# Electronic repeater pipette

**Who and why**
- Laboratory staff fill long rows of tubes with equal doses, often of viscous or volatile liquid. They need a hand-held, rechargeable dispenser that fills a disposable syringe tip once and empties it dose by dose.

**Dosing**
- 5 mL tip, set in steps of 1 µL, full volume within 1%
- Fill in 5 s or less
- At least 20 N on the piston
- Piston holds between doses without using power
- 300 tips filled and emptied per charge
- Nozzle reaches 40 mm into a tube with an 8 mm mouth
- Recognises the tip size itself, as other sizes will follow

**In the hand**
- Either hand
- Body without tip within 225 x 40 x 75 mm, and 55 mm deep where the palm closes
- At most 260 g with an empty tip
- Any finger press: 4 N at most. Changing a tip: 25 N at most

**Must fit**
- Common tip top: flange 24 mm across and 2 thick, collar below it 19.8. Piston head 7 mm across and 2.8 high, its top 14 mm above the flange's underside; neck 4.6 across and 3.7 long
- Our charging stand: 7.5 V, two sprung pins 27.2 mm apart, 13.8 mm in front of the tip's axis

**Environment**
- 15 to 40 °C, wiped with 70% ethanol, never autoclaved
- Only the tip touches the sample: water, ethanol, bleach

**Business**
- 10,000 a year
- Factory cost with one tip: 75 dollars at most
- We mould plastics for laboratories. Our largest press closes with 50 tonnes. Assembly is by hand, with no piece fitted to its neighbour

**Design reasoning**

## What the doses ask of the drive

The bore sets the stroke, and the stroke sets the body's length, because the screw needs room for its travel as well as its length. A 10.9 mm bore has 93.3 mm² of area, so 54 mm gives 5.04 mL. I allow 56 mm, for priming.

The 1% target leaves only 0.05 mm on the bore's diameter. Half a degree of draft over 54 mm would widen it by 0.9 mm, so the bore must be straight.

Filling pulls gently: a full vacuum gives 93.3 mm² x 0.1 MPa = 9.3 N, plus lip friction. The push is the larger load.

## Choices weighed

| Question | Taken | Rejected, and why |
|---|---|---|
| Bore | 10.9 mm | 8 mm needs a 100 mm stroke and a body of about 290 mm, against 225. 15 mm halves the piston's travel per dose, so play counts double |
| Drive | M4 screw through a turning nut | A rack on a 4 mm pinion needs at least 10:1 for 20 N. One encoder count is then 1.8 µL, and a higher ratio still does not ensure that the piston holds |
| Tip entry | Sideways, into a fixed slot | Pushed in endways, the flange would need moving latches that carry every push |
| Cells | Four AAA NiMH, two by two in a flat pack | Four abreast are 42 mm wide, against 40. A square bundle makes the grip 57 mm deep, against 55. One lithium cell gives 3.7 V, so a 4.5 V motor needs a converter |

## Motor, gears and screw

The motor is a 15 x 32 mm coreless type of 2.5 W and 4 mNm, with a 16-line encoder. Driving the nut directly, it would give under 10 N. Gears of 10 and 40 teeth give 4 x 4 x 0.9 = 14.4 mNm at the nut. With thread friction of 0.15 to 0.20 that makes 34 to 27 N. I rate the drive at 25 N and size the pieces for 34 N.

- **Speed:** 2.5 W / 4 mNm is 99 turns a second. Divided by 4, times 0.7 mm pitch, that is 17 mm/s, or about 3 s for a fill.
- **Step:** 0.7 mm / (4 x 64 counts) x 93.3 mm² = 0.26 µL.
- **Holding:** the lead angle is 3.6°, well under the friction angle of about 10°, so the screw stays put unpowered.

The motor lies beside the screw at 10 mm centres, so the screw rises past it. Two 686 ball bearings take the nut's thrust, one each way. The carriage slides on two 3 mm rods, which also keep the screw from turning.

## Catching flange and piston

The flange slides in from the back onto the 2 mm foot, so fixed plastic takes the push. A leaf spring presses it down with an estimated 28 N, more than the vacuum's pull. Two abutments on the frame, 0.2 mm behind the flange, take any overload.

Two stamped jaws close round the piston's neck. They turn on pins 9 mm from their noses. Opening by 10° moves each nose 9 x sin 10° = 1.6 mm, which frees the neck.

One lever on the back frees and locks both flange and piston. Its 10 mm slide drives ramps of about 16° against the jaws' tails and withdraws two prongs that bar the flange's way out. Detents click at both ends.

The jaw spring gives 0.98 N/mm x 7 mm = 6.9 N. The pull tends to open the jaws, and the spring alone holds 2 x 6.9 x 8.4 / 3.8 = 30 N. After about 8 mm of stroke the frame's side walls keep them shut.

A short reversal after filling takes up the 0.2 mm of play between jaws and head. Every dose is then a push by the carriage's face. Rings on the piston's stem pass a reflective sensor and tell the tip's size.

## Trigger, keys and grip

Trigger and lever lie on the middle plane, for either hand. The flat pack sits in front of the drive, under the grooved grip cover.

The trigger presses its switch only through a spring of 2.12 N/mm. At the stop that gives (0.3 + 1.4 - 0.25) x 2.12 = 3.1 N. The keys are one silicone mat over four steel domes on the main board.

## Pieces and how they are made

One housing half needs about 202 x 36 mm x 40 N/mm² = 290 kN, or 30 tonnes. Both halves in one mould would exceed the 50-tonne press, so each has its own.

| Pieces | Material | Process and what it asks |
|---|---|---|
| Front and rear housing, grip cover | PC-ABS | Injection moulding; 1.6 mm walls, draft |
| Drive frame, motor plate | PBT-GF30 | Injection moulding; even walls, cores from the frame's ends |
| Lever, cam plate, trigger, carriage, gear wheel | Acetal | Injection moulding; no thick lumps |
| Pinion | PA6 | Injection moulding; unlike the wheel, for low wear |
| Window | PC | Injection moulding in a polished tool |
| Key mat | Silicone | Compression moulding; 0.6 mm webs |
| Barrel; piston | PP; HDPE | Injection moulding; no parting line across the lip |
| Lead screw | Stainless 304 | Cold heading, thread rolling; 3.55 mm blank |
| Drive nut | Brass C360 | Turning; both bearing seats in one chucking |
| Jaws | Stainless 304, 1.2 mm | Stamping |
| Flange spring, battery contacts, key domes | Stainless 301; 0.4, 0.2, 0.05 mm | Stamping; wide bends in hard strip |
| Jaw pins, charging contacts | Brass C260 | Cold heading, knurling, plating |
| Jaw and trigger springs | Stainless 304 | Coiling; closed ends |
| Main and sensor boards | FR4 | Etching and placing |

The cost aim settles the screw and the frame. A rolled M4 screw with a tapped brass nut replaces a ground ball screw, which the 1 µL step does not need. A moulded frame replaces a milled one.

Bought parts are the motor, battery pack, bearings, rods, display, trigger switch, thermistor, tape dots, cross pin, screws, and wire and plugs for the harnesses.

## Assembly without fitting

Pieces press to shoulders, and two pegs place the frame, one in a round hole and one in a slot.

1. Press charging and battery contacts into the front housing. Glue in thermistor and window, then add the key mat and the main board with display and domes.
2. Pin screw and jaws to the carriage, put it into the frame and slide in the rods.
3. Press gear wheel and bearings onto the nut and spin it onto the screw. Add the motor on its plate, then the flange spring.
4. Screw the drive into the front housing and plug in the motor.
5. Fit cam plate, lever, sensor board and trigger to the rear housing. Plug in the sensor board, hook the housing into the foot and fasten three screws.
6. Add pack, cover and tip, then calibrate by weighing water.

## Check against the brief

- **Step of 1 µL:** met, 0.26 µL a count.
- **Full volume within 1%:** to be tested by weighing.
- **Fill in 5 s:** about 3 s worked; to be tested.
- **20 N push:** 25 N rated; to be tested with carriage friction.
- **Holds without power:** met by the thread's angle.
- **300 tips a charge:** 730 mAh at 0.9 A for 6.2 s a tip gives about 470; to be tested.
- **Nozzle:** met, 48 mm long and under 6 mm wide over the lowest 40 mm, for an 8 mm mouth.
- **Tip recognition:** to be tested.
- **Either hand:** met.
- **Body:** met, 202 x 36 x 67 mm over keys and lever, against 225 x 40 x 75; the grip is 48 mm deep, against 55.
- **Mass:** met, 230 g worked, against 260.
- **Trigger and keys, 4 N:** 3.1 N and an estimated 3.4 N; to be tested.
- **Tip change, 25 N:** estimated peaks are 19 N sliding in and 13 N at the lever; to be tested.
- **Tip top and stand:** met; the foot's slot is 20 mm wide for the 19.8 mm collar, the jaws' notches have a radius of 2.4 mm for the 4.6 mm neck, and the contacts are 27.2 mm apart, 13.8 mm in front of the axis. Charging from 7.5 V is to be tested.
- **15 to 40 °C, ethanol wipes:** the cells suit the range. Stressed PC-ABS bosses are to be tested with ethanol.
- **Sample contact:** only PP and HDPE touch it; bleach is to be tested.
- **75 dollars:** not costed; quotes for 10,000 a year and the hours of hand assembly have to be added up before moulds are ordered. The rolled screw, moulded frame and stamped jaws serve it.
- **Press and assembly:** met, about 30 tonnes for a housing, and no fitting.

Trade-offs I accept:

- Only an empty or nearly empty tip can be released, because the jaws travel away from the cam.
- The back has open slots, so the body may be wiped but not rinsed.
- The key domes work near their elastic limit; their life needs samples.

Open points, not yet in the model below:

- Safe handling of a filled tip is missed: the lever is not blocked in mid-stroke. Raising it there stops the motor and sounds an alarm, and the tip must not be pulled out then. With bleach in the tip whoever pulls may be splashed, so a stop must keep the lever down in mid-stroke before the pipette is sold. A fixed stop would bar every tip change, so it has to be a sprung catch that the carriage pushes aside only at the bottom of its stroke. Its room between carriage and cam plate, its strength against a hard push on the lever and its share of the 25 N for a tip change have to be worked out.
- Over the first 8 mm only the spring shuts the jaws. Its 30 N covers the filling pull but not the drive's full 34 N. Either the spring must give at least 34 x 3.8 / (2 x 8.4) = 7.7 N, with the lever's force worked out anew, or the motor's current must be limited while it pulls there.

design.py (build123d, millimetres) builds the pieces and their assembly, and ends with product, the parts list, where each made piece names the folder of its shop programs. Its other words: bodies: what moves as one, the first standing still; joins: how the copies of a body hold; joints: a tree, each at 0 in the pose drawn; after: joints that move first; holds_by: the pair that keeps a setting, or hand, or load; flexible: thin and springy; stops: copies that meet at the end of a range; couples: gears, screws, belts and cables; followers: pushed along until they touch; springs: their two ends; order: each copy with the way it comes from, and how far; show: about six seconds of the product at work; stands: false if it is held, hung or bolted down; comes_out: pulls right out; along: threaded on before the wire is fixed; pushed: stays until it is moved on; bends: pressed aside as the other moves; limbs: a latch, tab or flap that bends as part of its piece; yearly: how many are made in a year; spec: the ratings, loads, sizes and flows of such a product; turn: leaves its place by turning; aside: pushed off its place meanwhile; unit: two parts of one bought reducer or screw; harnesses: wires and cables with their ends, holds and runs, cut to length. Part 1 of 2:

FILE: design.py
from functools import cache
from math import acos, copysign, cos, hypot, pi, radians, sin, tan

from build123d import *

# Pieces are drawn about the tip's axis: x = 0 is the foot's face, the head lies toward -x, the front is +z.

AXIS = 29.6  # the tip's axis above the floor
DRAFT, LEAST_DRAFT, WALL, SEAM_GAP = 1, 0.6, 1.6, 0.2
SHUT_OFF = 3  # the lean of edges along which the two halves of a mould shut on each other
CORNER_R, ROOT_R = WALL / 2, WALL / 4  # inside corners between walls, and at the roots of ribs
BOSS, PILOT, CLEAR, WELL = 4.4, 1.6, 2.2, 4.4  # for 2 mm thread-forming screws

# Housing
LENGTH, BACK, SEAM = 202, -19, -0.5
HALF_WIDTHS = [(-220, 18), (-145, 18), (-116, 16.6), (-104, 16.4), (-86, 18), (-55, 17.4), (20, 17.4)]
CROWNS = [(-220, 44), (-138, 50), (-128, 43), (-121, 27.2), (-104, 28.1), (-83, 29), (-55, 28.2), (20, 28.2)]
STATIONS = [*range(-206, -140, 13), *range(-134, -110, 5), *range(-107, -70, 8), *range(-64, 10, 14)]
FRONT_ARCH = [(1, 0), (0.92, 0.85), (0.92, 1), (0.85, 1.06)]  # poles of half a section, in half widths and heights
REAR_ARCH = [(1, 0), (0.98, 0.85), (1.04, 0.92), (0.7, 1.115)]
HEAD = Pos(-160, 0, 30) * Rot(0, -11, 0)  # the display face
HEAD_EDGE_R, HEAD_LEAN, REAR_END, SEAM_R = 1.5, 5, -10, 8
FOOT, FOOT_LOW, SLOT_R = 2, -14, 10  # side-loading seat for the tip, which has no public standard
CHEEK_LOW = -9.3  # the cheeks end before they grow too thin to fill
TAB_Y, TAB_Z = (13.5, 14.7), (-8.3, -5.3)
TAB_IN, TAB_KEEL = 1.3, -11.3
CHARGE_Y, CHARGE_Z, CHARGE_HEAD = 13.6, 13.8, (3, 0.8)
CHARGE_SHANK, CHARGE_TAIL, CHARGE_SEAT = (2.2, 2.7), (1.2, 4.7), 3
BEZEL_X, BEZEL, BEZEL_WIDE = -15, (32, 23.4), 1.9
KEYS_X, KEY_HIGH, KEY_WEB = 19.8, 1.4, 0.6
WAKE_SPOT, WAKE_RING = (29.3, 10.6), (1.5, 0.25)
KEY_SPOTS = {"up": (-4.6, 0), "down": (4.6, 0), "menu": (0, -8.6), "enter": (0, 8.6)}
CASE_SCREWS = [(-98.5, -10.6, -5.5), (-98.5, 10.6, -5.5), (-195, 0, 10)]
SOUND_SLITS = (-184, -181, -178)
BULKHEAD_X, BULKHEAD_TOP, WIRE_SLOT_Y, WIRE_SLOT_Z = -172.5, 5, -6, -11

# Cover and battery bay
COVER_FROM, COVER_TO, COVER_LOW, COVER_R = -115, -9, 10, 9
GROOVES, GROOVE_X, GROOVE_PITCH, GROOVE, GROOVE_LOW = 15, -21.6, 4.4, (0.45, 0.4), 15
NOTCH_X, NOTCH_Y, NOTCH_Z, CATCH_Y, BARB = -5, 9.3, 23.5, 7.8, 0.8
DECK_Y, BAY_Z, FLANK_X = 13.2, 15, (-78, -36)
PACK, PACK_X = (91, 21.2, 10.7), -58  # 2 x 2 of the largest cells IEC HR03, with tabs and sleeve
CONTACT_X, CONTACT_Y, CONTACT_TAIL, LEAD_HOLE = -110.4, 5.3, 4, 2
THERMISTOR, THERMISTOR_AT, THERMISTOR_HOLE_X = (2, 4), (-101, -9.9, BAY_Z + 1), -106

# Boards
BOARD = 1.2
SWITCH_BODY, BUTTON_D, SWITCH_HIGH, SWITCH_TRAVEL, SWITCH_SEAT, BUTTON_PIP = (6, 6, 3.5), 3.5, 4.3, 0.25, 1.5, (0.6, 0.3)
DOME_D, DOME_T, DOME_RISE, DOT_D, DOT_T = 5, 0.05, 0.18, 8, 0.05
DOME_HIGH = DOME_RISE + DOME_T
PLUNGER_D, PLUNGER_TIP, PLUNGER_GAP = 3.6, 1.2, 0.25
MAIN_TOP, MAIN_X, MAIN_WIDE, MAIN_PILOT = -6.5, (-38.5, 33.8), 27.6, 5.3
MAIN_SCREWS = [(x, side * y) for x, y in ((-35, 10.2), (4.8, 10.2), (31, 6.2)) for side in (-1, 1)]
PANE, DISPLAY, MAT, MAT_RIM, MAT_BEAD = (31.6, 23.4, 1), (31, 23, 3.7), (24.4, MAIN_WIDE, 9), 1, (0.5, 0.25)
GROUND_PINS, SIGNAL_PINS = [[(BEZEL_X + side * 14, y) for y in row] for side, row in ((-1, (2, 0, -2)), (1, (3, 1, -1, -3)))]
DISPLAY_PINS, DISPLAY_HOLE = GROUND_PINS + SIGNAL_PINS, 0.8  # rows of three and four: the display fits one way round only
POWER_NETS, THERMISTOR_NETS = "BAT CHARGE GND GND", "TEMP GND"
MOTOR_NETS, SENSOR_NETS = "M1 M2 AWAKE GND ENC_A ENC_B", "AWAKE GND CODE HOME LEVER TRIGGER"
SENSOR_Z, SENSOR_X, SENSOR_SCREWS = -10.4, (-162, -16.8), [(-49, 0), (-123, 0), (-149.5, 0)]

# Drive
STROKE, SCREW_D, PITCH, SCREW_BLANK = 56, 4, 0.7, 3.55  # ISO metric M4, greased
SCREW_X, SCREW_LONG, SCREW_HEAD, SCREW_PLAIN, CROSS_PIN, CROSS_PIN_X = -18, 96, (5, 4.4), 20, 1.5, -20.3
MODULE, PINION_TEETH, WHEEL_TEETH, SHIFT, BACKLASH, GEAR_WIDE = 0.4, 10, 40, 0.4, 0.08, 3.5
MOTOR_Z = MODULE * (PINION_TEETH + WHEEL_TEETH) / 2
MOTOR_D, MOTOR_LONG, MOTOR_HOLES, SHAFT_D, SHAFT_FLAT = 15, 32, 5, 1.5, 0.5
BEARING_BORE, BEARING_D, BEARING_WIDE = 6, 13, 5  # ball bearing 686
COLLAR, WHEEL_STOP, WHEEL_GAP = (8, 5), (9.4, 0.8), 0.4
SEAT_D, SEAT_BORE, SHOULDER_D, JOURNAL = 16.2, BEARING_D + 0.02, 11.4, BEARING_BORE + 0.005  # journal k5
FRAME_FROM, FRAME_TO, FRAME_Y, FRAME_LOW, PLATE = -102.5, -9, 11.4, 3, 1.8
FRAME_TOP = BAY_Z - WALL
FRAME_SCREWS, FRAME_PEGS, PEG_D = [(-13.6, 0), (-98.4, 0)], [(-14.6, -6.5), (-14.6, 6.5)], 2
PEG_HOLE, PEG_SLOT, FRAME_WALL = PEG_D + 0.06, PEG_D + 0.8, 1.4
KEEPER_X, ABUTMENT_Y, ABUTMENT_Z, FLANGE_PLAY = (-71, -20), (10.05, 11.25), (-4, 10), 0.2
PLATE_X = FRAME_FROM - 2 * BEARING_WIDE - COLLAR[1]
GEAR_X = PLATE_X + BEARING_WIDE + WHEEL_GAP
POSTS = [(-10.8, FRAME_LOW), (10.8, FRAME_LOW)]
RODS, ROD_D, ROD_X, ROD_LONG = [(-6, 7.3), (6, 7.3)], 3, -103, 96
CARRIAGE_FROM, CARRIAGE_TO, CARRIAGE_Y, CARRIAGE_LOW = -40, -16, 9.8, 2.6
FLAG_X, FLAG_Z = -24.3, -6.7
SOCKET_D, ROD_SEAT, ROD_BORE = SCREW_HEAD[0] + 0.15, ROD_D + 0.04, ROD_D + 0.15

# Coupling and controls
JAW_X, JAW_Y, JAW_Z, JAW_FACE, JAW_T, JAW_TAIL, JAW_OPEN = -22, 7, -4.8, -13, 1.2, 10.3, 10
TAIL_Y, HEEL_Y, JAW_PLAY = (5.5, 8.5), 9.9, 0.08
PIN_HEAD, PIN_SHOULDER, PIN_SHANK = (4.4, 0.8), (2.6, JAW_T + 2 * JAW_PLAY), (1.8, 6.5)
JAW_SPRING = {"wire": 0.5, "outer": 4.2, "active_coils": 11, "free_length": 18, "fitted_length": 2 * TAIL_Y[0]}
JAW_SPRING_X = -30.4
LEVER_RIM, LEVER_Y = -13.5, 15.5
LEVER_DEPTHS = [(-22, 8.4), (-18, 11.8), (-14, 15), (-10, 16), (-6, 14), (-2, 10.4)]
LEVER_TRAVEL, LEVER_SCREWS, GATE_X, GATE_Y = 10, [(-10.2, 0), (-15.8, 0)], -6.8, 4.4
CAM_LOW, CAM_T, CAM_Y, CAM_TOP, RAMP, PRONG_Z = -14.1, 1.5, 11.3, -6.7, [(-35, 9.3), (-25, 6.5)], -10.1
CAM_STOP_X, DETENT_X, DETENT, DETENT_ARM = -12.6, -50, 1, 1.8
TRIGGER_X, TRIGGER, TRIGGER_FACE, TRIGGER_STOP, TRIGGER_SEAT = -137, (9, 6), -21.4, -16.4, -14.9
TRIGGER_TRAVEL, BRIDGE, TRIGGER_BARB, TRIGGER_TOP = 1.4, 7, 0.6, TRIGGER_SEAT + 1.5
TRIGGER_SPRING = {"wire": 0.4, "outer": 3, "active_coils": 6, "free_length": 5.6, "fitted_length": 5.3}
BUTTON_Z = SENSOR_Z - SWITCH_HIGH

# Tip, 5 mL
BORE, BARREL_D, BARREL_FLOOR, BARREL_WALL, NOZZLE_END, SCALE = 10.9, 13.1, 66, 1.1, 115, 54
TICK = (0.6, 4, 0.3)
FLANGE_D, FLANGE_T = 24, 2
ROD_END_D, NECK_D, NECK_X, LIP_SQUEEZE, PISTON_FACE = 7, 4.6, (JAW_FACE - 0.2, -9.5), 0.15, BARREL_FLOOR - 0.4
CODE_RINGS, CODE_WIDE, CODE_PITCH, CODE_STEM, CODE_GAP, GUIDE_X = 2, 2, 5, 4, 1, 49

# Stamped pieces: thickness, inside radius, and bends as (start on the flat, angle)
JAW = {"t": JAW_T, "r": JAW_T, "k": 0.38, "bends": [(3, -90), (23.7, 90)]}
JAW_EYE, JAW_BORE = JAW["bends"][1][0] - JAW_TAIL, PIN_SHOULDER[0] + 0.1
FLANGE_SPRING = {"t": 0.4, "r": 1.6, "k": 0.5, "bends": [(0, -74), (13.2, -34)]}
CONTACT = {"t": 0.2, "r": 2.5, "k": 0.5, "bends": [(7.2, 162), (19.5, 50)]}

ALONG_X = Plane.YZ.location  # turns a piece's z onto the tip's axis
FLIP = Rot(180, 0, 0)


def span(a, b, side):
    return sorted((side * a, side * b))


def block(xs, ys, z0, z1, draft=DRAFT):
    """A block that has the given plan at z0 and narrows toward z1."""
    lean = abs(z1 - z0) * tan(radians(draft))
    rims = [Wire.make_polygon([(xs[0] + d, ys[0] + d, z), (xs[1] - d, ys[0] + d, z), (xs[1] - d, ys[1] - d, z), (xs[0] + d, ys[1] - d, z)]) for z, d in ((z0, 0), (z1, lean))]
    return Solid.make_loft(rims, ruled=True)


def post(x, y, d, z0, z1, draft=0.0):
    """A round post or hole of diameter d at z0, which widens toward z1."""
    plane, high = Plane((x, y, z0), z_dir=(0, 0, z1 - z0)), abs(z1 - z0)
    return Solid.make_cone(d / 2, d / 2 + high * tan(radians(draft)), high, plane) if draft else Solid.make_cylinder(d / 2, high, plane)


def rod(y, z, d, x0, x1, draft=0.0):
    """The same along x."""
    return ALONG_X * post(y, z, d, x0, x1, draft)


def outline(corners):
    """A face through corners (x, y) or (x, y, radius)."""
    face = Face(Wire.make_polygon([c[:2] for c in corners]))
    for x, y, radius in (c for c in corners if len(c) == 3):
        face = face.fillet_2d(radius, [face.vertices().sort_by_distance((x, y, 0))[0]])
    return face


def across(corners, half=40):
    """A side view (x, z), drawn out to both sides."""
    return Solid.extrude(Plane.XZ.offset(half) * outline(corners), (0, 2 * half, 0))


def turned(corners):
    """A half section (x, radius), turned about x."""
    return Solid.revolve(outline(corners), 360, Axis.X)


def edges_at(body, *spots):
    """The edges whose middles lie nearest to the spots and to their mirror images."""
    both = [Vector(x, side * y, z) for x, y, z in spots for side in ((-1, 1) if y else (1,))]
    return [min(body.edges(), key=lambda edge: (edge @ 0.5 - spot).length) for spot in both]


def arch(x, half, high, poles, z=0):
    return Edge.make_bezier(*[(x, u * half, z + v * high) for u, v in poles + [(-u, v) for u, v in poles[::-1]]])


def faired(rows, x, reach=5):
    """The size at x on straight lines between rows, with the corners faired over reach."""
    straight = lambda s: next(a + (b - a) * (s - p) / (q - p) for (p, a), (q, b) in zip(rows, rows[1:]) if s <= q)
    return sum(straight(x + reach * k / 10) for k in range(-10, 11)) / 21


def foot_face(inset=WALL):
    """The foot's end in side view: square outside, drafted inside."""
    return [(-inset / WALL * (FOOT + (z - FLANGE_D / 2 - 2) * tan(radians(LEAST_DRAFT))), z) for z in (-60, 60)]


@cache
def hull(inset=0.0):
    """The whole body, inset below its skin."""
    sections = []
    for x in STATIONS:
        half, slope = faired(HALF_WIDTHS, x, 8) - inset, (faired(CROWNS, x + 1) - faired(CROWNS, x - 1)) / 2
        sections.append(Wire([arch(x, half, faired(CROWNS, x) - inset * hypot(1, slope), FRONT_ARCH), arch(x, half, BACK + inset, REAR_ARCH)]))
    end = [(inset - LENGTH + abs(z) * tan(radians(lean)), SEAM + z) for z, lean in ((60, HEAD_LEAN), (0, 0), (-60, DRAFT))]
    with BuildPart() as body:
        add(Solid.make_loft(sections))
        add(across([*foot_face(inset), *end]), mode=Mode.INTERSECT)
        split(bisect_by=Plane(HEAD).offset(-inset), keep=Keep.BOTTOM)
    return body.part.solid()


def rear_side(gap=0.0):
    """All that lies behind the seam."""
    return across([(-220, SEAM), (REAR_END - gap, SEAM, SEAM_R), (REAR_END - gap + 0.7, -40), (-220, -40)])


def cover_side(grow=0.0):
    """All that lies within the cover's edge."""
    a, b, low = COVER_FROM - grow, COVER_TO + grow, COVER_LOW - grow
    return across([(a - 0.7, 50), (a, low, COVER_R + grow), (b, low, COVER_R + grow), (b + 0.7, 50)])


def bay(grow=0.0):
    """The room of cover and pack, grown into the housing's wall."""
    deck = block((-130, 10), (grow - DECK_Y, DECK_Y - grow), BAY_Z - grow, 0, -DRAFT)
    return cover_side(grow) - (deck.fillet(grow / 2, deck.edges().filter_by(Axis.X).group_by(Axis.Z)[-1]) if grow else deck)


def allowance(sheet, angle):
    return radians(abs(angle)) * (sheet["r"] + sheet["k"] * sheet["t"])


def folded(flat, sheet):
    """The flat blank, bent across x."""
    parts, place = [], Location()
    for x, angle in sheet["bends"]:
        done, end = flat - block((x, 99), (-50, 50), -1, 5, 0), x + allowance(sheet, angle)
        z = sheet["t"] + sheet["r"] if angle > 0 else -sheet["r"]
        axis = Axis((x, 0, z), (0, -copysign(1, angle), 0))
        knees = [Solid.revolve(face, abs(angle), axis) for face in done.faces().group_by(Axis.X)[-1]]
        parts += [place * part for part in (*done.solids(), *knees)]
        place *= Pos(x, 0, z) * Rot(0, -angle, 0) * Pos(-end, 0, -z)
        flat -= block((-99, end), (-50, 50), -1, 5, 0)
    return Part() + [*parts, *(place * flat).solids()]


def both_sides(half):
    return half + [(c[0], -c[1], *c[2:]) for c in half[::-1]]


def key_shape(kind, grow, z):
    """An arrow key or a half-moon key, grown all round."""
    g = grow
    sides = {"arrow": [(1.2 - g, -4.4 - g), (1 - g, 0), (1.2 - g, 4.4 + g), (6.2 + g / 2, 3.4 + 0.9 * g), (10.4 + 1.3 * g, 0), (6.2 + g / 2, -3.4 - 0.9 * g)],
             "moon": [(-7.8 - 1.4 * g, 6.8 - 0.8 * g), (0, 6 - g), (7.8 + 1.4 * g, 6.8 - 0.8 * g), (0, 11.4 + g)]}[kind]
    with BuildSketch(Plane.XY.offset(z)) as key:
        with BuildLine():
            for k in range(0, len(sides), 2):
                ThreePointArc(*(sides * 2)[k:k + 3])
        make_face()
        fillet(key.vertices(), 1.2 + g)
    return key.sketch.wire()


def keys(*levels):
    """The four keys, lofted through levels (grow, z)."""
    pair = [Solid.make_loft([key_shape(kind, *level) for level in levels], ruled=True) for kind in ("arrow", "moon")]
    return pair + [key.rotate(Axis.Z, 180) for key in pair]


@cache
def face_openings():
    """The bevelled bezel and the four key holes."""
    with BuildPart() as openings:
        for grow, z in ((0.3, 0.3), (-BEZEL_WIDE, -WALL - 0.1)):
            with BuildSketch(Plane.XY.offset(z)), Locations((BEZEL_X, 0)):
                RectangleRounded(BEZEL[0] + 2 * grow, BEZEL[1] + 2 * grow, 2.3 + grow)
        loft(ruled=True)
        with Locations((KEYS_X, 0)):
            add(keys((0.15, -WALL - 0.1), (0.6, 0.3)))
    return HEAD * openings.part


def foot_holes():
    """Seats of the charging contacts, and slots for the rear housing's tabs."""
    seats = [rod(side * CHARGE_Y, CHARGE_Z, d, 1, -deep) for side in (-1, 1) for d, deep in ((CHARGE_HEAD[0] + 0.1, CHARGE_HEAD[1] + 0.3), (CHARGE_SHANK[0] - 0.08, CHARGE_SEAT + 0.1))]
    return seats + [block((-FOOT, 1), span(TAB_Y[0] - 0.1, TAB_Y[1] + 0.1, side), TAB_Z[0] - 0.2, TAB_Z[1] + 0.2, 0) for side in (-1, 1)]


def catch_pocket(floor=BAY_Z):
    return block((COVER_TO - 1.5, NOTCH_X + 0.2), (0.2 - NOTCH_Y, NOTCH_Y - 0.2), 25, floor, SHUT_OFF)


def tongue_slot():
    return block((COVER_FROM - 4, COVER_FROM + 2), (-5, 5), 12, 25.6, SHUT_OFF)


def deck_holes():
    tails = [post(CONTACT_X + CONTACT["t"] / 2, side * CONTACT_Y, LEAD_HOLE, 12, BAY_Z) for side in (-1, 1)]
    # One peg places the frame; the other, in a slot that points at the first, only keeps it from turning
    with BuildSketch(Plane.XY.offset(12)) as slot, Locations(FRAME_PEGS[1]):
        SlotOverall(PEG_SLOT, PEG_HOLE, rotation=90)
    pegs = [post(*FRAME_PEGS[0], PEG_HOLE, 12, BAY_Z), Solid.extrude(slot.sketch.face(), (0, 0, BAY_Z - 12))]
    return [*tails, post(THERMISTOR_HOLE_X, THERMISTOR_AT[1] - 0.2, LEAD_HOLE, 12, BAY_Z), *pegs]


def make_front_housing():
    cheek, middle = HALF_WIDTHS[-1][1] - WALL + 0.1, (COVER_FROM + COVER_TO) / 2
    with BuildPart() as housing:
        # Bosses for the main board and the case screw
        for x, y, z in [(HEAD * Pos(*spot, MAIN_TOP + 1.5)).position for spot in MAIN_SCREWS]:
            add(post(x, y, BOSS - 0.2, z - 2, z + 6, DRAFT))
        split(bisect_by=Plane(HEAD).offset(MAIN_TOP))
        x, y, z = CASE_SCREWS[2]
        add([post(x, y, BOSS, z, 26, LEAST_DRAFT), block((-LENGTH, x), (-0.7, 0.7), 26, z + 2, LEAST_DRAFT)])
        # Walls of the battery bay and of the catch's notch
        add(bay(WALL))
        add(block((COVER_TO, 0), (-NOTCH_Y - WALL, NOTCH_Y + WALL), 30, NOTCH_Z - WALL))
        # Pads behind the charging contacts
        add([block((-CHARGE_SEAT, 0), span(NOTCH_Y + 1, 20, side), CHARGE_Z - 2.4, 30, -LEAST_DRAFT) for side in (-1, 1)])
        add(hull(WALL / 2), mode=Mode.INTERSECT)
        with BuildPart():
            add(hull() - rear_side())
            top = faces().filter_by(Plane(HEAD))[0]
            corners = [e for e in faces().sort_by(Axis.X)[0].edges() if abs(e.center().Y) > 10]
            fillet(top.edges() + corners, HEAD_EDGE_R)
            add(hull(WALL), mode=Mode.SUBTRACT)
            ceiling = faces().filter_by(Plane(HEAD)).sort_by(Axis.Z)[0]
            fillet(ceiling.edges() + edges_at(solid(), (WALL + 1 - LENGTH, HALF_WIDTHS[0][1] - WALL, 10)), CORNER_R)
        add(bay(), mode=Mode.SUBTRACT)
        # Rounds over and under the ledge that the cover stands on
        fillet(edges_at(housing, (middle, DECK_Y, COVER_LOW), (middle, cheek, COVER_LOW - WALL)), CORNER_R)
        add(face_openings(), mode=Mode.SUBTRACT)
        with Locations(HEAD * Pos(*WAKE_SPOT)):
            Torus(*WAKE_RING, mode=Mode.SUBTRACT)
        # Ribs round the pack; three of them stop it before it can crush its contacts
        end, flank = PACK_X + PACK[0] / 2, PACK[1] / 2 + 0.2
        add(block((CONTACT_X - WALL, CONTACT_X), (-8.4, 8.4), BAY_Z, BAY_Z + 4))
        add([block((CONTACT_X - WALL - 0.2, end - PACK[0] - 0.1), (y - 0.6, y + 0.6), BAY_Z, BAY_Z + 7, LEAST_DRAFT) for y in (-8.2, 0, 8.2)])
        # Ribs behind the guide rods
        add([block((ROD_X - 1.5, ROD_X - 0.1), (y - 1.2, y + 1.2), FRAME_TOP, z + 0.3) for y, z in RODS])
        for side in (-1, 1):
            add(block((end, end + WALL), span(3.5, 10, side), BAY_Z, BAY_Z + 6))
            add(block(FLANK_X, span(flank, flank + WALL, side), BAY_Z, BAY_Z + 5, LEAST_DRAFT))
        fillet(edges_at(housing, *[(sum(FLANK_X) / 2, y, BAY_Z) for y in (flank, flank + WALL)]), ROOT_R)
        # Notch and pocket for the cover's catch, and the slot for its tongue
        sill = across([(-12, 20), (-12, NOTCH_Z), (0.2, NOTCH_Z, 2.2), (0.2, 20)])
        add([block((COVER_TO - 1, 1), (-NOTCH_Y, NOTCH_Y), 21, 32, -DRAFT) - sill, catch_pocket(), tongue_slot()], mode=Mode.SUBTRACT)
        # Foot: straight cheeks, the flange's square seat with its lead-in, and the slot for the barrel
        add(block((REAR_END - SEAM_R, 0), (-cheek, cheek), 0.5, -25, -LEAST_DRAFT) & across([*foot_face(), (-60, 0)]), mode=Mode.SUBTRACT)
        add([rod(0, 0, FLANGE_D, -FOOT, -1), across([(-FOOT, 0), (-FOOT, -7), (-1.5, -12), (-1, -12), (-1, 0)], FLANGE_D / 2)])
        add(rod(0, 0, 2 * SLOT_R, -FOOT - 1, 1), mode=Mode.SUBTRACT)
        add(block((-FOOT - 1, 1), (-SLOT_R, SLOT_R), 0, -25, -2), mode=Mode.SUBTRACT)
        add(across([(-12, CHEEK_LOW), (-FOOT, CHEEK_LOW), (-FOOT, FOOT_LOW + 2.5), (-1.1, FOOT_LOW), (1, FOOT_LOW), (1, -25), (-12, -25)]), mode=Mode.SUBTRACT)
        add(foot_holes(), mode=Mode.SUBTRACT)
        # Holes for screws, the frame's pegs, contact tails and leads
        add([HEAD * post(x, y, PILOT, MAIN_TOP, MAIN_TOP + MAIN_PILOT) for x, y in MAIN_SCREWS], mode=Mode.SUBTRACT)
        add(post(*CASE_SCREWS[2][:2], PILOT - 0.2, 21, 5, LEAST_DRAFT), mode=Mode.SUBTRACT)
        add(deck_holes(), mode=Mode.SUBTRACT)
        with Locations(*[(x, y, BAY_Z) for x, y in FRAME_SCREWS]):
            CounterSinkHole(CLEAR / 2, 2, WALL + 0.1, 90)
    return housing.part


def screw_wells():
    return [post(x, y, WELL, z - WALL, BACK - 2, LEAST_DRAFT) for x, y, z in CASE_SCREWS]


def oval(grow, z0, z1, draft=DRAFT):
    """The trigger's outline, which narrows toward z1."""
    lean = abs(z1 - z0) * tan(radians(draft))
    return Solid.make_loft([Wire([Edge.make_ellipse(TRIGGER[0] + d, TRIGGER[1] + d, Plane((TRIGGER_X, 0, z)))]) for z, d in ((z0, grow), (z1, grow - lean))])


def make_rear_housing():
    guides = [(x, faired(HALF_WIDTHS, x, 8) - WALL) for x in (-30, -62, -152, -180)]
    with BuildPart() as housing:
        # Screw wells, board posts, the trigger's well, and the cam plate's rails, stops and detents
        add([post(x, y, WELL + 2.4, z, BACK, LEAST_DRAFT) for x, y, z in CASE_SCREWS])
        add([post(x, y, BOSS, SENSOR_Z, BACK, DRAFT) for x, y in SENSOR_SCREWS])
        add(oval(1.6, BACK, TRIGGER_SEAT))
        for side in (-1, 1):
            add(block((RAMP[0][0] - LEVER_TRAVEL, REAR_END - 0.5), span(6.6, 7.9, side), BACK, CAM_LOW - 0.1))
            add(block((RAMP[0][0] - LEVER_TRAVEL + 2, CAM_STOP_X + 1), span(CAM_Y + 0.1, CAM_Y + 1.4, side), BACK, -11))
            add(block((CAM_STOP_X - 0.1, CAM_STOP_X + 1.6), span(9.2, TAB_Y[1], side), BACK, -11))
            add(block((DETENT_X - LEVER_TRAVEL + 1.3, DETENT_X - 1.3), span(CAM_Y + 0.1, CAM_Y + 1.5, side), BACK, -11))
            add(block((-14, 0), span(TAB_Y[0], 18, side), TAB_Z[1], BACK, -DRAFT))
            add([block((x - 0.7, x + 0.7), span(y - 1.5, y + 2, side), SEAM, BACK, -0.5) for x, y in guides])
        # A slotted bulkhead keeps the slack of the sensors' wires from the lead screw
        add(block((BULKHEAD_X - 0.5, BULKHEAD_X + 0.5), (-14.5, 14.5), BULKHEAD_TOP, BACK, -0.5))
        add(block((BULKHEAD_X - 2, BULKHEAD_X + 2), (WIRE_SLOT_Y - 1.5, WIRE_SLOT_Y + 1.5), WIRE_SLOT_Z, BULKHEAD_TOP, -DRAFT), mode=Mode.SUBTRACT)
        add(hull(WALL / 2), mode=Mode.INTERSECT)
        add(block((-20, 2), (-20, 20), -2, -25, 0) - rear_side(SEAM_GAP), mode=Mode.SUBTRACT)
        add((hull() & rear_side(SEAM_GAP)) - hull(WALL))
        # Rounds along the end wall and at the roots of rails, posts and bulkhead; at the wells in the flanks they would sink the skin
        floor = housing.faces().sort_by(SortBy.AREA)[-2]
        cam_guides = edges_at(floor, *[((RAMP[0][0] - LEVER_TRAVEL + CAM_STOP_X) / 2, y, CAM_LOW - 1) for y in (CAM_Y, CAM_Y + 1.4)])
        fillet([edge for root in floor.inner_wires() if abs(root.center(CenterOf.MASS).Y) < 9 for edge in root.edges()] + cam_guides, ROOT_R)
        fillet(edges_at(housing, (WALL - LENGTH, 0, BACK + WALL)), CORNER_R)
        for side in (-1, 1):
            # Tabs that go into the foot, and ribs that line up the front housing
            add(block((-13, TAB_IN - FOOT), span(*TAB_Y, side), TAB_KEEL, TAB_Z[1], LEAST_DRAFT) - block((-FOOT, 1), (-20, 20), BACK, TAB_Z[0], 0))
            add([block((x - 0.7, x + 0.7), span(y - 1.5, y - 0.1, side), SEAM, 1.5) for x, y in guides])
        add(screw_wells(), mode=Mode.SUBTRACT)
        add([post(x, y, CLEAR, z - WALL, z) for x, y, z in CASE_SCREWS], mode=Mode.SUBTRACT)
        add([post(x, y, PILOT - 0.1, BACK + 1.3, SENSOR_Z, LEAST_DRAFT) for x, y in SENSOR_SCREWS], mode=Mode.SUBTRACT)
        add([*back_openings(), *trigger_well()], mode=Mode.SUBTRACT)
    return housing.part


def trigger_well():
    """The trigger's hole, less the bridge that stops the trigger and guides its spring."""
    bridge = block((TRIGGER_X - BRIDGE / 2, TRIGGER_X + BRIDGE / 2), (-10, 10), TRIGGER_SEAT, TRIGGER_STOP)
    return (oval(0.2, TRIGGER_SEAT, BACK - 1, -LEAST_DRAFT) - bridge + post(TRIGGER_X, 0, TRIGGER_SPRING["outer"] + 0.4, BACK, TRIGGER_SEAT)).solids()


def back_openings():
    """The piston's gate, the lever's slot and the beeper's slits."""
    end, half = LEVER_SCREWS[1][0] - LEVER_TRAVEL - BOSS / 2, BOSS / 2 + 0.25
    return [block((GATE_X - LEVER_TRAVEL, 0), (-GATE_Y, GATE_Y), BACK - 1, -16, -DRAFT), block((end, 0), (-half, half), BACK - 1, -16, -DRAFT),
            *[block((x - 0.5, x + 0.5), (-4, 4), BACK - 1, -16, -DRAFT) for x in SOUND_SLITS]]


def catch_width():
    return block((COVER_TO - 5, 5), (-CATCH_Y, CATCH_Y), BAY_Z, 60, -SHUT_OFF)


def make_grip_cover():
    edge = COVER_TO
    with BuildPart() as cover:
        # Ribs that hold the pack down and straddle the bay
        for x in (-85, -29):
            add(block((x - 0.6, x + 0.6), (-18, 18), 30, COVER_LOW + 1, 0.5))
        add(block((-100, -20), (-DECK_Y - 0.2, DECK_Y + 0.2), BAY_Z + 0.3, 0, -DRAFT), mode=Mode.SUBTRACT)
        add(Pos(PACK_X, 0, BAY_Z) * pack_room(), mode=Mode.SUBTRACT)
        # Roots of the tongue and of the catch
        add(block((COVER_FROM - 1, COVER_FROM + 1.6), (-4.2, 4.2), 30, 24.3))
        add(block((edge - 1.1, edge + 1), (-20, 20), 25, 30, 0) & catch_width())
        add(cover_side(-SEAM_GAP), mode=Mode.INTERSECT)
        add(hull(WALL / 2), mode=Mode.INTERSECT)
        add((hull() & cover_side(-SEAM_GAP)) - hull(WALL))
        add(block((COVER_FROM - 1.6, COVER_FROM + 1), (-3.9, 3.9), 24.3, 25.5, 0))
        # U-shaped spring catch with its barb
        hook, arm = NOTCH_Z - WALL - 0.15, NOTCH_X - 0.3
        add(across([(edge - 1.1, 25), (edge - 0.95, 15.4, 2.1), (arm - 0.2, 15.4, 2.1), (arm - 0.1, hook - 2), (NOTCH_X + BARB, hook - 0.4), (NOTCH_X + BARB, hook), (arm, hook),
                    (arm - 0.1, 26.3, 0.5), (arm - 1.2, 26.3, 0.5), (arm - 1.3, 16.5, 1), (edge + 0.2, 16.5, 1), (edge + 0.1, 25)]) & catch_width())
        slices = [block((x - GROOVE[0] / 2, x + GROOVE[0] / 2), (-20, 20), GROOVE_LOW, 35, -LEAST_DRAFT) for x in (GROOVE_X - k * GROOVE_PITCH for k in range(GROOVES))]
        add(Part(slices) - hull(GROOVE[1]), mode=Mode.SUBTRACT)
    return cover.part


def pack_room():
    half, high = PACK[1] / 2 + 0.2, PACK[2] + 0.15
    return Solid.extrude(Plane.YZ.offset(-PACK[0] / 2) * outline([(half + 0.2, 0), (half, high, 5), (-half, high, 5), (-half - 0.2, 0)]), (PACK[0], 0, 0))


def make_window():
    with BuildPart() as window:
        with BuildSketch():
            RectangleRounded(*PANE[:2], 1)
        extrude(amount=PANE[2], taper=3)
        # A step centres the pane in the bezel and keeps the glue out of sight
        with BuildSketch(Plane.XY.offset(PANE[2])):
            RectangleRounded(BEZEL[0] - 2 * BEZEL_WIDE, BEZEL[1] - 2 * BEZEL_WIDE, 0.5)
        extrude(amount=0.3, taper=3)
    return window.part


def make_key_mat():
    high, top = -MAIN_TOP - WALL, KEY_HIGH - MAIN_TOP
    with BuildPart() as mat:
        # A thin web on a rim that stands on the board; the rim's bead is squeezed against the housing
        with BuildSketch() as plan:
            RectangleRounded(*MAT)
            with Locations(*[(x - KEYS_X, y) for x, y in MAIN_SCREWS[-2:]]):
                Circle(BOSS / 2 + 0.4, mode=Mode.SUBTRACT)
        extrude(amount=high + MAT_BEAD[1])
        for inset, z, deep in ((MAT_RIM, 0, high - KEY_WEB), (MAT_BEAD[0], high, MAT_BEAD[1])):
            with BuildSketch(Plane.XY.offset(z)):
                add(plan.sketch)
                offset(amount=-inset)
            extrude(amount=deep, mode=Mode.SUBTRACT)
        # Stout plungers, whose tips press the domes in the middle
        tip = DOME_HIGH + DOT_T + PLUNGER_GAP
        shoulder = tip + (PLUNGER_D - PLUNGER_TIP) / 2
        for x, y in KEY_SPOTS.values():
            add([post(x, y, PLUNGER_D, shoulder, high, 3), post(x, y, PLUNGER_TIP, tip, shoulder, 45)])
        add(keys((0, high), (-0.1, top - 0.6), (-0.3, top - 0.15), (-0.7, top)))
        with BuildSketch(Plane.XY.offset(top)), PolarLocations(KEY_SPOTS["down"][0], 2):
            Polygon((-1.6, -2), (2.8, 0), (-1.6, 2), align=None)
        extrude(amount=0.25)
    return mat.part


def crown(z):
    """The arc from a dome's top down to its rim at z."""
    return Edge.make_tangent_arc((0, z + DOME_RISE), (1, 0), (DOME_D / 2, z))


def foil(lines, thick):
    """A round foil on the half section of its underside."""
    under = Wire(lines)
    over = Pos(0, thick) * under
    with BuildPart() as part:
        with BuildSketch(Plane.XZ):
            make_face([*under.edges(), *over.edges(), *[Edge.make_line(under @ end, over @ end) for end in (0, 1)]])
        revolve()
    return part.part


def make_key_dome():
    return foil([crown(0)], DOME_T)


def trigger_notches():
    """The notches whose floors land on the housing's bridge, and the slits beside the snap legs."""
    notch = block((TRIGGER_X - BRIDGE / 2 - 0.3, TRIGGER_X + BRIDGE / 2 + 0.3), (-20, 20), TRIGGER_STOP - TRIGGER_TRAVEL, TRIGGER_TOP, -SHUT_OFF)
    return [notch, *[block((TRIGGER_X - 10, TRIGGER_X + 10), span(1.6, 2.7, side), BACK, TRIGGER_TOP, -SHUT_OFF) for side in (-1, 1)]]


def make_trigger():
    floor, top = BUTTON_Z - TRIGGER_SPRING["fitted_length"], TRIGGER_TOP
    with BuildPart() as trigger:
        # The rim stands above the well, so that the gate on top of it touches nothing
        add(oval(0, top, TRIGGER_FACE, LEAST_DRAFT))
        fillet(trigger.edges().sort_by(Axis.Z)[0], 1.2)
        add(oval(TRIGGER_BARB, TRIGGER_SEAT, top, 25) & block((TRIGGER_X - 11, TRIGGER_X + 11), (-1.3, 1.3), TRIGGER_SEAT, top))
        add([oval(-1.1, top, floor), *trigger_notches()], mode=Mode.SUBTRACT)
        # The pin carries the spring, through which alone the trigger presses the switch
        add(post(TRIGGER_X, 0, 1.9, TRIGGER_STOP - 0.3, floor, DRAFT))
    return trigger.part


@cache
def saddle(inset=0.0):
    """The lever's body, inset below its skin."""
    rim = LEVER_RIM + inset / 2
    arches = [arch(x, LEVER_Y - inset, 1.7 * inset - deep, REAR_ARCH, rim) for x, deep in LEVER_DEPTHS]
    body = Solid.make_loft([Wire([a, Edge.make_line(a @ 1, a @ 0)]) for a in arches])
    return body & block((LEVER_DEPTHS[0][0] + inset, LEVER_DEPTHS[-1][0] - inset), (-20, 20), rim + 1, -35, 2)


def make_locking_lever():
    with BuildPart() as lever:
        # Screw bosses on a spine, and the wall of the piston's gate
        add(block((-23, GATE_X), (-0.6, 0.6), BACK - 0.15, -32, -0.5))
        add(block((GATE_X - 1.4, 0), (-GATE_Y - 1.4, GATE_Y + 1.4), -16, -32, -DRAFT))
        add([post(x, y, BOSS, CAM_LOW, -32, 0.5) for x, y in LEVER_SCREWS])
        add(saddle(0.7), mode=Mode.INTERSECT)
        add(saddle() - saddle(1.4))
        add(hull(-0.15), mode=Mode.SUBTRACT)
        add([post(x, y, BOSS, CAM_LOW, BACK - 1, 0.5) for x, y in LEVER_SCREWS])
        add(block((GATE_X, 2), (-GATE_Y, GATE_Y), -16, -32, -DRAFT), mode=Mode.SUBTRACT)
        add([post(x, y, PILOT - 0.15, floor, CAM_LOW, LEAST_DRAFT) for (x, y), floor in zip(LEVER_SCREWS, (-25, -23))], mode=Mode.SUBTRACT)
    return lever.part


def make_cam_plate():
    (x0, wide), (x1, narrow) = RAMP
    with BuildPart() as cam:
        with BuildSketch(Plane.XY.offset(CAM_LOW)):
            Polygon((x0, 0), (GATE_X, 0), (GATE_X, narrow + 1), (CAM_STOP_X, narrow + 1), (CAM_STOP_X, CAM_Y), (x0, CAM_Y), align=None)
        extrude(amount=CAM_T)
        # The ramp that squeezes a jaw's tail; its far end is the shoe that runs under the frame
        with BuildSketch(Plane.XY.offset(CAM_LOW + CAM_T)):
            Polygon((x0, wide), (x1, narrow - 0.05), (x1 + 3, narrow - 0.05), (x1 + 3, narrow + 1.7), (x1, narrow + 1.7), (x0 + 2.5, CAM_Y), (x0, CAM_Y), align=None)
        extrude(amount=CAM_TOP - CAM_LOW - CAM_T, taper=LEAST_DRAFT)
        # The prong, whose sloping end pushes the flange home in the foot's slot
        add(block((x1 + 2, -FOOT), (narrow, narrow + CAM_T), CAM_LOW, PRONG_Z))
        add(across([(-FOOT - 1.2, PRONG_Z), (-FOOT, PRONG_Z - 0.6), (-FOOT, PRONG_Z)]), mode=Mode.SUBTRACT)
        # The detent arm
        with BuildSketch(Plane.XY.offset(CAM_LOW)):
            Polygon((DETENT_X - 1.5, CAM_Y - DETENT_ARM), (x0 + 0.5, CAM_Y - DETENT_ARM), (x0 + 0.5, CAM_Y), (DETENT_X + 1.5, CAM_Y), (DETENT_X + 0.2, CAM_Y + DETENT), (DETENT_X - 0.2, CAM_Y + DETENT), (DETENT_X - 1.5, CAM_Y), align=None)
        extrude(amount=3)
        mirror(about=Plane.XZ)
        with Locations(*[(x, y, CAM_LOW + CAM_T) for x, y in LEVER_SCREWS]):
            CounterSinkHole(CLEAR / 2, 2, CAM_T, 90)
    return cam.part


def frame_bores():
    """What is cored from the motor's end: bearing seat, rod holes and screw holes."""
    return [rod(0, 0, SEAT_BORE, FRAME_FROM, PLATE_X), rod(0, 0, SHOULDER_D, FRAME_FROM + PLATE, FRAME_FROM),
            *[rod(y, z, ROD_SEAT, FRAME_FROM + PLATE, PLATE_X) for y, z in RODS], *[rod(y, z, PILOT + 0.1, FRAME_FROM - 7, PLATE_X) for y, z in POSTS]]


def make_drive_frame():
    wall_x = FRAME_FROM + PLATE
    with BuildPart() as frame:
        add(block((FRAME_FROM, FRAME_TO), (-FRAME_Y - 1, FRAME_Y + 1), FRAME_LOW, FRAME_TOP, 0))
        add(block((-120, 0), (-FRAME_Y, FRAME_Y), FRAME_LOW, FRAME_TOP), mode=Mode.INTERSECT)
        fillet(frame.edges().filter_by(Axis.X).group_by(Axis.Z)[-1], 1.5 * FRAME_WALL)
        # The side walls reach down as keepers, which hold the jaws shut once their tails are beyond the cam's reach
        add(block(KEEPER_X, (-FRAME_Y, FRAME_Y), FRAME_LOW, -1.5))
        # Two skirts hold the cam plate's shoes down, so that the lever cannot cock
        add(block((RAMP[0][0] - LEVER_TRAVEL - 1, RAMP[0][0] + 3.5), (-FRAME_Y, FRAME_Y), FRAME_LOW, CAM_TOP + 0.2))
        with BuildPart(mode=Mode.SUBTRACT):
            add(block((wall_x, FRAME_TO - PLATE), (FRAME_WALL - FRAME_Y, FRAME_Y - FRAME_WALL), FRAME_TOP - WALL, CAM_TOP, -LEAST_DRAFT))
            fillet(edges().sort_by(Axis.Z)[4:], FRAME_WALL / 2)
        with BuildSketch(Plane.XY.offset(FRAME_LOW)):
            add(outline(both_sides([(KEEPER_X[1] - 1.5, FRAME_WALL - FRAME_Y), (KEEPER_X[1] + 0.2, 0.55 - FRAME_Y)])))
        extrude(amount=5, dir=(0, 0, -1), taper=-LEAST_DRAFT, mode=Mode.SUBTRACT)
        add([ALONG_X * block(span(*ABUTMENT_Y, side), ABUTMENT_Z, FRAME_TO, -FOOT - FLANGE_T - FLANGE_PLAY, LEAST_DRAFT) for side in (-1, 1)])
        add(rod(0, 0, ROD_END_D + 1.6, FRAME_TO + 1, FRAME_TO - 3), mode=Mode.SUBTRACT)
        # Screw bosses, whose ribs stop the carriage
        add([post(x, y, BOSS, 7.5, FRAME_TOP, DRAFT) for x, y in FRAME_SCREWS])
        add([block(xs, (-0.7, 0.7), FRAME_TOP, 7.5, 0.5) for xs in ((CARRIAGE_TO, FRAME_TO - 1), (wall_x - 1, CARRIAGE_FROM - STROKE))])
        # Bearing seat with straight flanks up to the end wall, posts for the motor plate, and lugs for the rear housing
        add(rod(0, 0, SEAT_D - 0.4, FRAME_FROM - BEARING_WIDE, wall_x - 0.2, DRAFT))
        add(block((FRAME_FROM, wall_x), (-SEAT_D / 2, SEAT_D / 2), FRAME_LOW, 0))
        add([rod(y, z, BOSS - 0.2, PLATE_X, wall_x - 0.4, 0.5) for y, z in POSTS])
        for x, y, z in CASE_SCREWS[:2]:
            add(post(x, y, BOSS, z, FRAME_LOW, 0.5))
            add(post(x, y, BOSS, z, FRAME_TOP - 1, 0.5) & block((-110, 0), (0.7 - FRAME_Y, FRAME_Y - 0.7), FRAME_LOW, FRAME_TOP, 0))
            add(post(x, y, PILOT + 0.1, z, FRAME_LOW - 1.2), mode=Mode.SUBTRACT)
        add(frame_bores(), mode=Mode.SUBTRACT)
        add([rod(y, z, ROD_SEAT, FRAME_TO - PLATE, FRAME_TO) for y, z in RODS], mode=Mode.SUBTRACT)
        add([post(x, y, PILOT + 0.1, 7.5, FRAME_TOP) for x, y in FRAME_SCREWS], mode=Mode.SUBTRACT)
        # Recess for the flange spring, and pegs that place spring and frame in the housing
        add(block((FRAME_TO - 8.2, 0), (-15, 15), FRAME_TOP - FLANGE_SPRING["t"], 15, 0), mode=Mode.SUBTRACT)
        add([post(x, y, PEG_D, FRAME_TOP - 1, BAY_Z - 0.2) for x, y in FRAME_PEGS])
        chamfer(frame.edges().group_by(Axis.Z)[-1], 0.3)
    return frame.part


def make_motor_plate():
    with BuildPart() as plate:
        with BuildSketch():
            Circle(SEAT_D / 2)
            with Locations((0, MOTOR_Z / 2)):
                SlotCenterToCenter(MOTOR_Z, MOTOR_D, rotation=90)
            with Locations((0, FRAME_LOW)):
                SlotCenterToCenter(2 * POSTS[1][0], BOSS + 0.4)
        extrude(amount=-PLATE)
        add(post(0, 0, SEAT_D - 0.4, BEARING_WIDE, 0, DRAFT))
        add([post(0, 0, SEAT_BORE, 0, BEARING_WIDE), post(0, 0, SHOULDER_D, -PLATE, 0)], mode=Mode.SUBTRACT)
        add([post(0, MOTOR_Z, 6.05, -PLATE, -0.9), post(0, MOTOR_Z, 2.6, -PLATE, 0)], mode=Mode.SUBTRACT)
        add([post(side * MOTOR_HOLES, MOTOR_Z, 1.8, -PLATE, 0) for side in (-1, 1)], mode=Mode.SUBTRACT)
        add([post(y, z, CLEAR, -PLATE, 0) for y, z in POSTS], mode=Mode.SUBTRACT)
    return plate.part


def make_carriage():
    socket, land, rest = FLAG_X - 1.7, JAW_Z + JAW_T / 2 + JAW_PLAY, (JAW_SPRING_X - 0.9, JAW_SPRING_X + 0.9)
    with BuildPart() as carriage:
        add(block((CARRIAGE_FROM, CARRIAGE_TO), (-CARRIAGE_Y, CARRIAGE_Y), CARRIAGE_LOW, CARRIAGE_LOW + 2))
        for x in (CARRIAGE_FROM, CARRIAGE_TO - 2.6):
            add(block((x, x + 2.6), (-CARRIAGE_Y, CARRIAGE_Y), CARRIAGE_LOW, 10.8))
        add([block((CARRIAGE_FROM + 1, CARRIAGE_TO - 1), span(2, 3.4, side), CARRIAGE_LOW, 10) for side in (-1, 1)])
        fillet(carriage.edges().filter_by_position(Axis.Z, CARRIAGE_LOW + 1, 9).filter_by(Edge.is_interior), CORNER_R)
        for side in (-1, 1):
            # A jaw's boss with its web, and the rest and stop of its tail
            add([post(JAW_X, side * JAW_Y, PIN_HEAD[0], land, CARRIAGE_LOW, LEAST_DRAFT), block((JAW_X - 1.3, JAW_X + 1.3), span(3, 5.6, side), CARRIAGE_LOW, -2)])
            add([block(rest, span(y, CARRIAGE_Y, side), CARRIAGE_LOW, z, LEAST_DRAFT) for y, z in ((TAIL_Y[0] + 0.3, land), (TAIL_Y[1] + 0.1, land - JAW_T))])
        # The socket of the lead screw, whose face pushes the piston, and the flag for the home sensor
        with BuildSketch(Plane.YZ.offset(CARRIAGE_TO)):
            add(outline([(-4, CARRIAGE_LOW), (-3.85, -3.9, 3.7), (3.85, -3.9, 3.7), (4, CARRIAGE_LOW)]))
        extrude(amount=socket - CARRIAGE_TO)
        add(block((FLAG_X - 1.5, FLAG_X + 1.5), (-2.4, 2.4), -2, FLAG_Z))
        # The lead-in pushes home a piston that stands out too far
        add(across([(CARRIAGE_TO, -2), (CARRIAGE_TO - 1, -4), (CARRIAGE_TO, -4)]), mode=Mode.SUBTRACT)
        add(rod(0, 0, SOCKET_D, SCREW_X, socket), mode=Mode.SUBTRACT)
        add([rod(y, z, ROD_BORE, CARRIAGE_FROM, CARRIAGE_TO) for y, z in RODS], mode=Mode.SUBTRACT)
        add([post(JAW_X, side * JAW_Y, PIN_SHANK[0] - 0.08, land, 6) for side in (-1, 1)], mode=Mode.SUBTRACT)
        add(post(CROSS_PIN_X, 0, CROSS_PIN - 0.02, -5, 6), mode=Mode.SUBTRACT)
    return carriage.part


def make_lead_screw():
    with BuildPart() as screw:
        add([post(0, 0, SCREW_HEAD[0], 0, -SCREW_HEAD[1]), post(0, 0, SCREW_BLANK, 0, -SCREW_PLAIN), post(0, 0, SCREW_D, -SCREW_PLAIN, -SCREW_LONG)])
        chamfer(screw.edges().sort_by(Axis.Z)[0], 0.3)
        fillet(screw.edges().sort_by(Axis.Z)[-1], 0.3)
        with Locations(Plane.XZ.shift_origin((0, 0, CROSS_PIN_X - SCREW_X))):
            Hole(CROSS_PIN / 2)
    return screw.part


def make_drive_nut():
    stop = WHEEL_GAP + GEAR_WIDE - COLLAR[1] / 2
    with BuildPart() as nut:
        Cylinder(JOURNAL / 2, 2 * BEARING_WIDE + COLLAR[1])
        chamfer(nut.edges().filter_by(GeomType.CIRCLE), 0.3)
        Cylinder(COLLAR[0] / 2, COLLAR[1])  # knurled for the gear wheel and drawn plain
        chamfer(nut.edges().filter_by(GeomType.CIRCLE).group_by(SortBy.RADIUS)[-1].sort_by(Axis.Z)[0], 0.3)
        add(post(0, 0, WHEEL_STOP[0], stop, stop + WHEEL_STOP[1]))
        Hole(SCREW_D / 2)
    return nut.part


def gear_outline(teeth, shift):
    """Involute teeth of 20 degrees, the first on +x."""
    pitch, pressure = MODULE * teeth / 2, radians(20)
    base, root, tip = pitch * cos(pressure), pitch + MODULE * (shift - 1.25), pitch + MODULE * (shift + 0.9)
    involute = lambda a: tan(a) - a
    half = lambda r: (pi / 2 + 2 * shift * tan(pressure) - BACKLASH / 2 / MODULE) / teeth + involute(pressure) - involute(acos(min(base / r, 1)))
    flank = lambda k, side: [(r * cos(a := 2 * pi * k / teeth + side * half(r)), r * sin(a)) for r in (root, (root + tip) / 2, tip)]
    lines = []
    for k in range(teeth):
        up, down = flank(k, -1), flank(k, 1)
        lines += [Edge.make_three_point_arc(*up), Edge.make_line(up[2], down[2]), Edge.make_three_point_arc(*down[::-1]), Edge.make_line(down[0], flank(k + 1, -1)[0])]
    return Face(Wire(lines))


def make_gear_wheel():
    with BuildPart() as wheel:
        extrude(gear_outline(WHEEL_TEETH, -SHIFT), GEAR_WIDE)
        Hole(COLLAR[0] / 2 - 0.04)
    return wheel.part


def flatted(z0, z1, d=SHAFT_D):
    """The motor shaft's D section."""
    return post(0, 0, d, z0, z1) - block((SHAFT_FLAT, 2), (-2, 2), z0, z1, 0)

def make_pinion():
    with BuildPart() as pinion:
        extrude(gear_outline(PINION_TEETH, SHIFT), GEAR_WIDE)
        add(flatted(0, GEAR_WIDE, SHAFT_D - 0.03), mode=Mode.SUBTRACT)
    return pinion.part


def jaw_flat(side):
    """The notched nose that closes round the piston's neck, the eye, the tail with the spring's tongue, and the heel that runs along the keeper."""
    nose, eye, (inner, outer), flank = 2.7, JAW_EYE, TAIL_Y, 2 * JAW_Y - HEEL_Y
    seat, end, notch = eye + JAW_X - JAW_SPRING_X, eye + JAW_TAIL + 4.8, NECK_D / 2 + 0.1
    apex = notch / cos(radians(35))
    horn = apex - nose * tan(radians(35))
    corners = [(-nose, horn, 0.4), (0, apex, notch), (nose, horn, 0.4), (nose, flank, 0.25), (eye + 1.2, flank, 2.8), (eye + 4, inner, 2),
               (seat - 1.4, inner), (seat - 1.4, inner - 1.8, 0.6), (seat + 1.4, inner - 1.8, 0.6), (seat + 1.4, inner), (end, inner, 0.6), (end, outer, 0.6),
               (eye + 5, outer, 2), (eye + 1.2, HEEL_Y, 2.8), (eye - 0.9, HEEL_Y, 2.8), (eye - 5.5, JAW_Y + 1, 1),
               (nose, JAW_Y + 1, 0.4), (1.4, HEEL_Y, 0.6), (-1.4, HEEL_Y, 0.6), (-nose, inner, 1)]
    return [(c[0], side * c[1], *c[2:]) for c in corners][::side]


def jaw(side):
    with BuildPart() as flat:
        extrude(outline(jaw_flat(side)), JAW_T, (0, 0, 1))
        with Locations((JAW_EYE, side * JAW_Y)):
            Hole(JAW_BORE / 2)
    return folded(flat.part, JAW)


def make_jaw_pin():
    """Pressed home to its shoulder, on which the jaw turns; the shank is knurled and drawn plain."""
    with BuildPart() as pin:
        add([post(0, 0, PIN_HEAD[0], 0, -PIN_HEAD[1]), *[post(0, 0, d, 0, long) for d, long in (PIN_SHOULDER, PIN_SHANK)]])
        chamfer([pin.edges().sort_by(Axis.Z)[k] for k in (0, -1)], 0.2)
    return pin.part


def make_left_jaw():
    return jaw(-1)


def make_right_jaw():
    return jaw(1)


FLANGE_SPRING_FLAT = both_sides([(-8, -9.8, 1), (23, -9.8, 1), (23, -6.8, 1), (8, -6.8, 3)])
FLANGE_SPRING_HOLES = [(x - FRAME_TO, y) for x, y in (FRAME_SCREWS[0], *FRAME_PEGS)]
CONTACT_FLAT = both_sides([(-CONTACT_TAIL, -0.6, 0.3), (-2.6, -0.6), (-WALL - 0.1, -1.25), (-WALL - 0.1, -1.02), (0, -1.02), (0, -2, 0.3), (22.4, -2, 0.3)])


def make_flange_spring():
    with BuildPart() as flat:
        extrude(outline(FLANGE_SPRING_FLAT), FLANGE_SPRING["t"], (0, 0, 1))
        with Locations(*FLANGE_SPRING_HOLES):
            Hole(CLEAR / 2)
    return folded(flat.part, FLANGE_SPRING)


def make_battery_contact():
    with BuildPart() as flat:
        extrude(outline(CONTACT_FLAT), CONTACT["t"], (0, 0, 1))
    return folded(flat.part, CONTACT)


def make_charging_contact():
    with BuildPart() as contact:
        add([post(0, 0, d, 0, -long) for d, long in (CHARGE_HEAD, CHARGE_SHANK, CHARGE_TAIL)])  # the shank is knurled and drawn plain
        fillet(contact.edges().sort_by(Axis.Z)[-1], 0.2)
    return contact.part


MAIN_OUTLINE = both_sides([(-33.8, -3.4, 1), (MAIN_X[0], -3.4), (MAIN_X[0], -MAIN_WIDE / 2, 1), (MAIN_X[1], -MAIN_WIDE / 2, 8)])
SENSOR_OUTLINE = both_sides([(SENSOR_X[0], -7.5, 1), (-112, -7.5), (-108, -5.5), (SENSOR_X[1], -5.5, 1)])


def bare_board(corners, holes):
    with BuildPart() as board:
        extrude(outline(corners), BOARD, (0, 0, 1))
        with Locations(*holes):
            Hole(CLEAR / 2)
    return board.part


def make_main_board():
    return bare_board(MAIN_OUTLINE, MAIN_SCREWS) - [post(x, y, DISPLAY_HOLE, 0, BOARD) for x, y in DISPLAY_PINS]


def make_sensor_board():
    return bare_board(SENSOR_OUTLINE, SENSOR_SCREWS)


def barrel_room():
    """Funnel, bore and nozzle."""
    top = -FOOT - FLANGE_T
    return turned([(top, 0), (top, 8.8), (-FOOT, 8.6), (0.5, 6.7, 4), (7, BORE / 2, 10), (BARREL_FLOOR, BORE / 2), (BARREL_FLOOR, 2.1), (NOZZLE_END - 3, 0.9), (NOZZLE_END, 0.5), (NOZZLE_END, 0)])
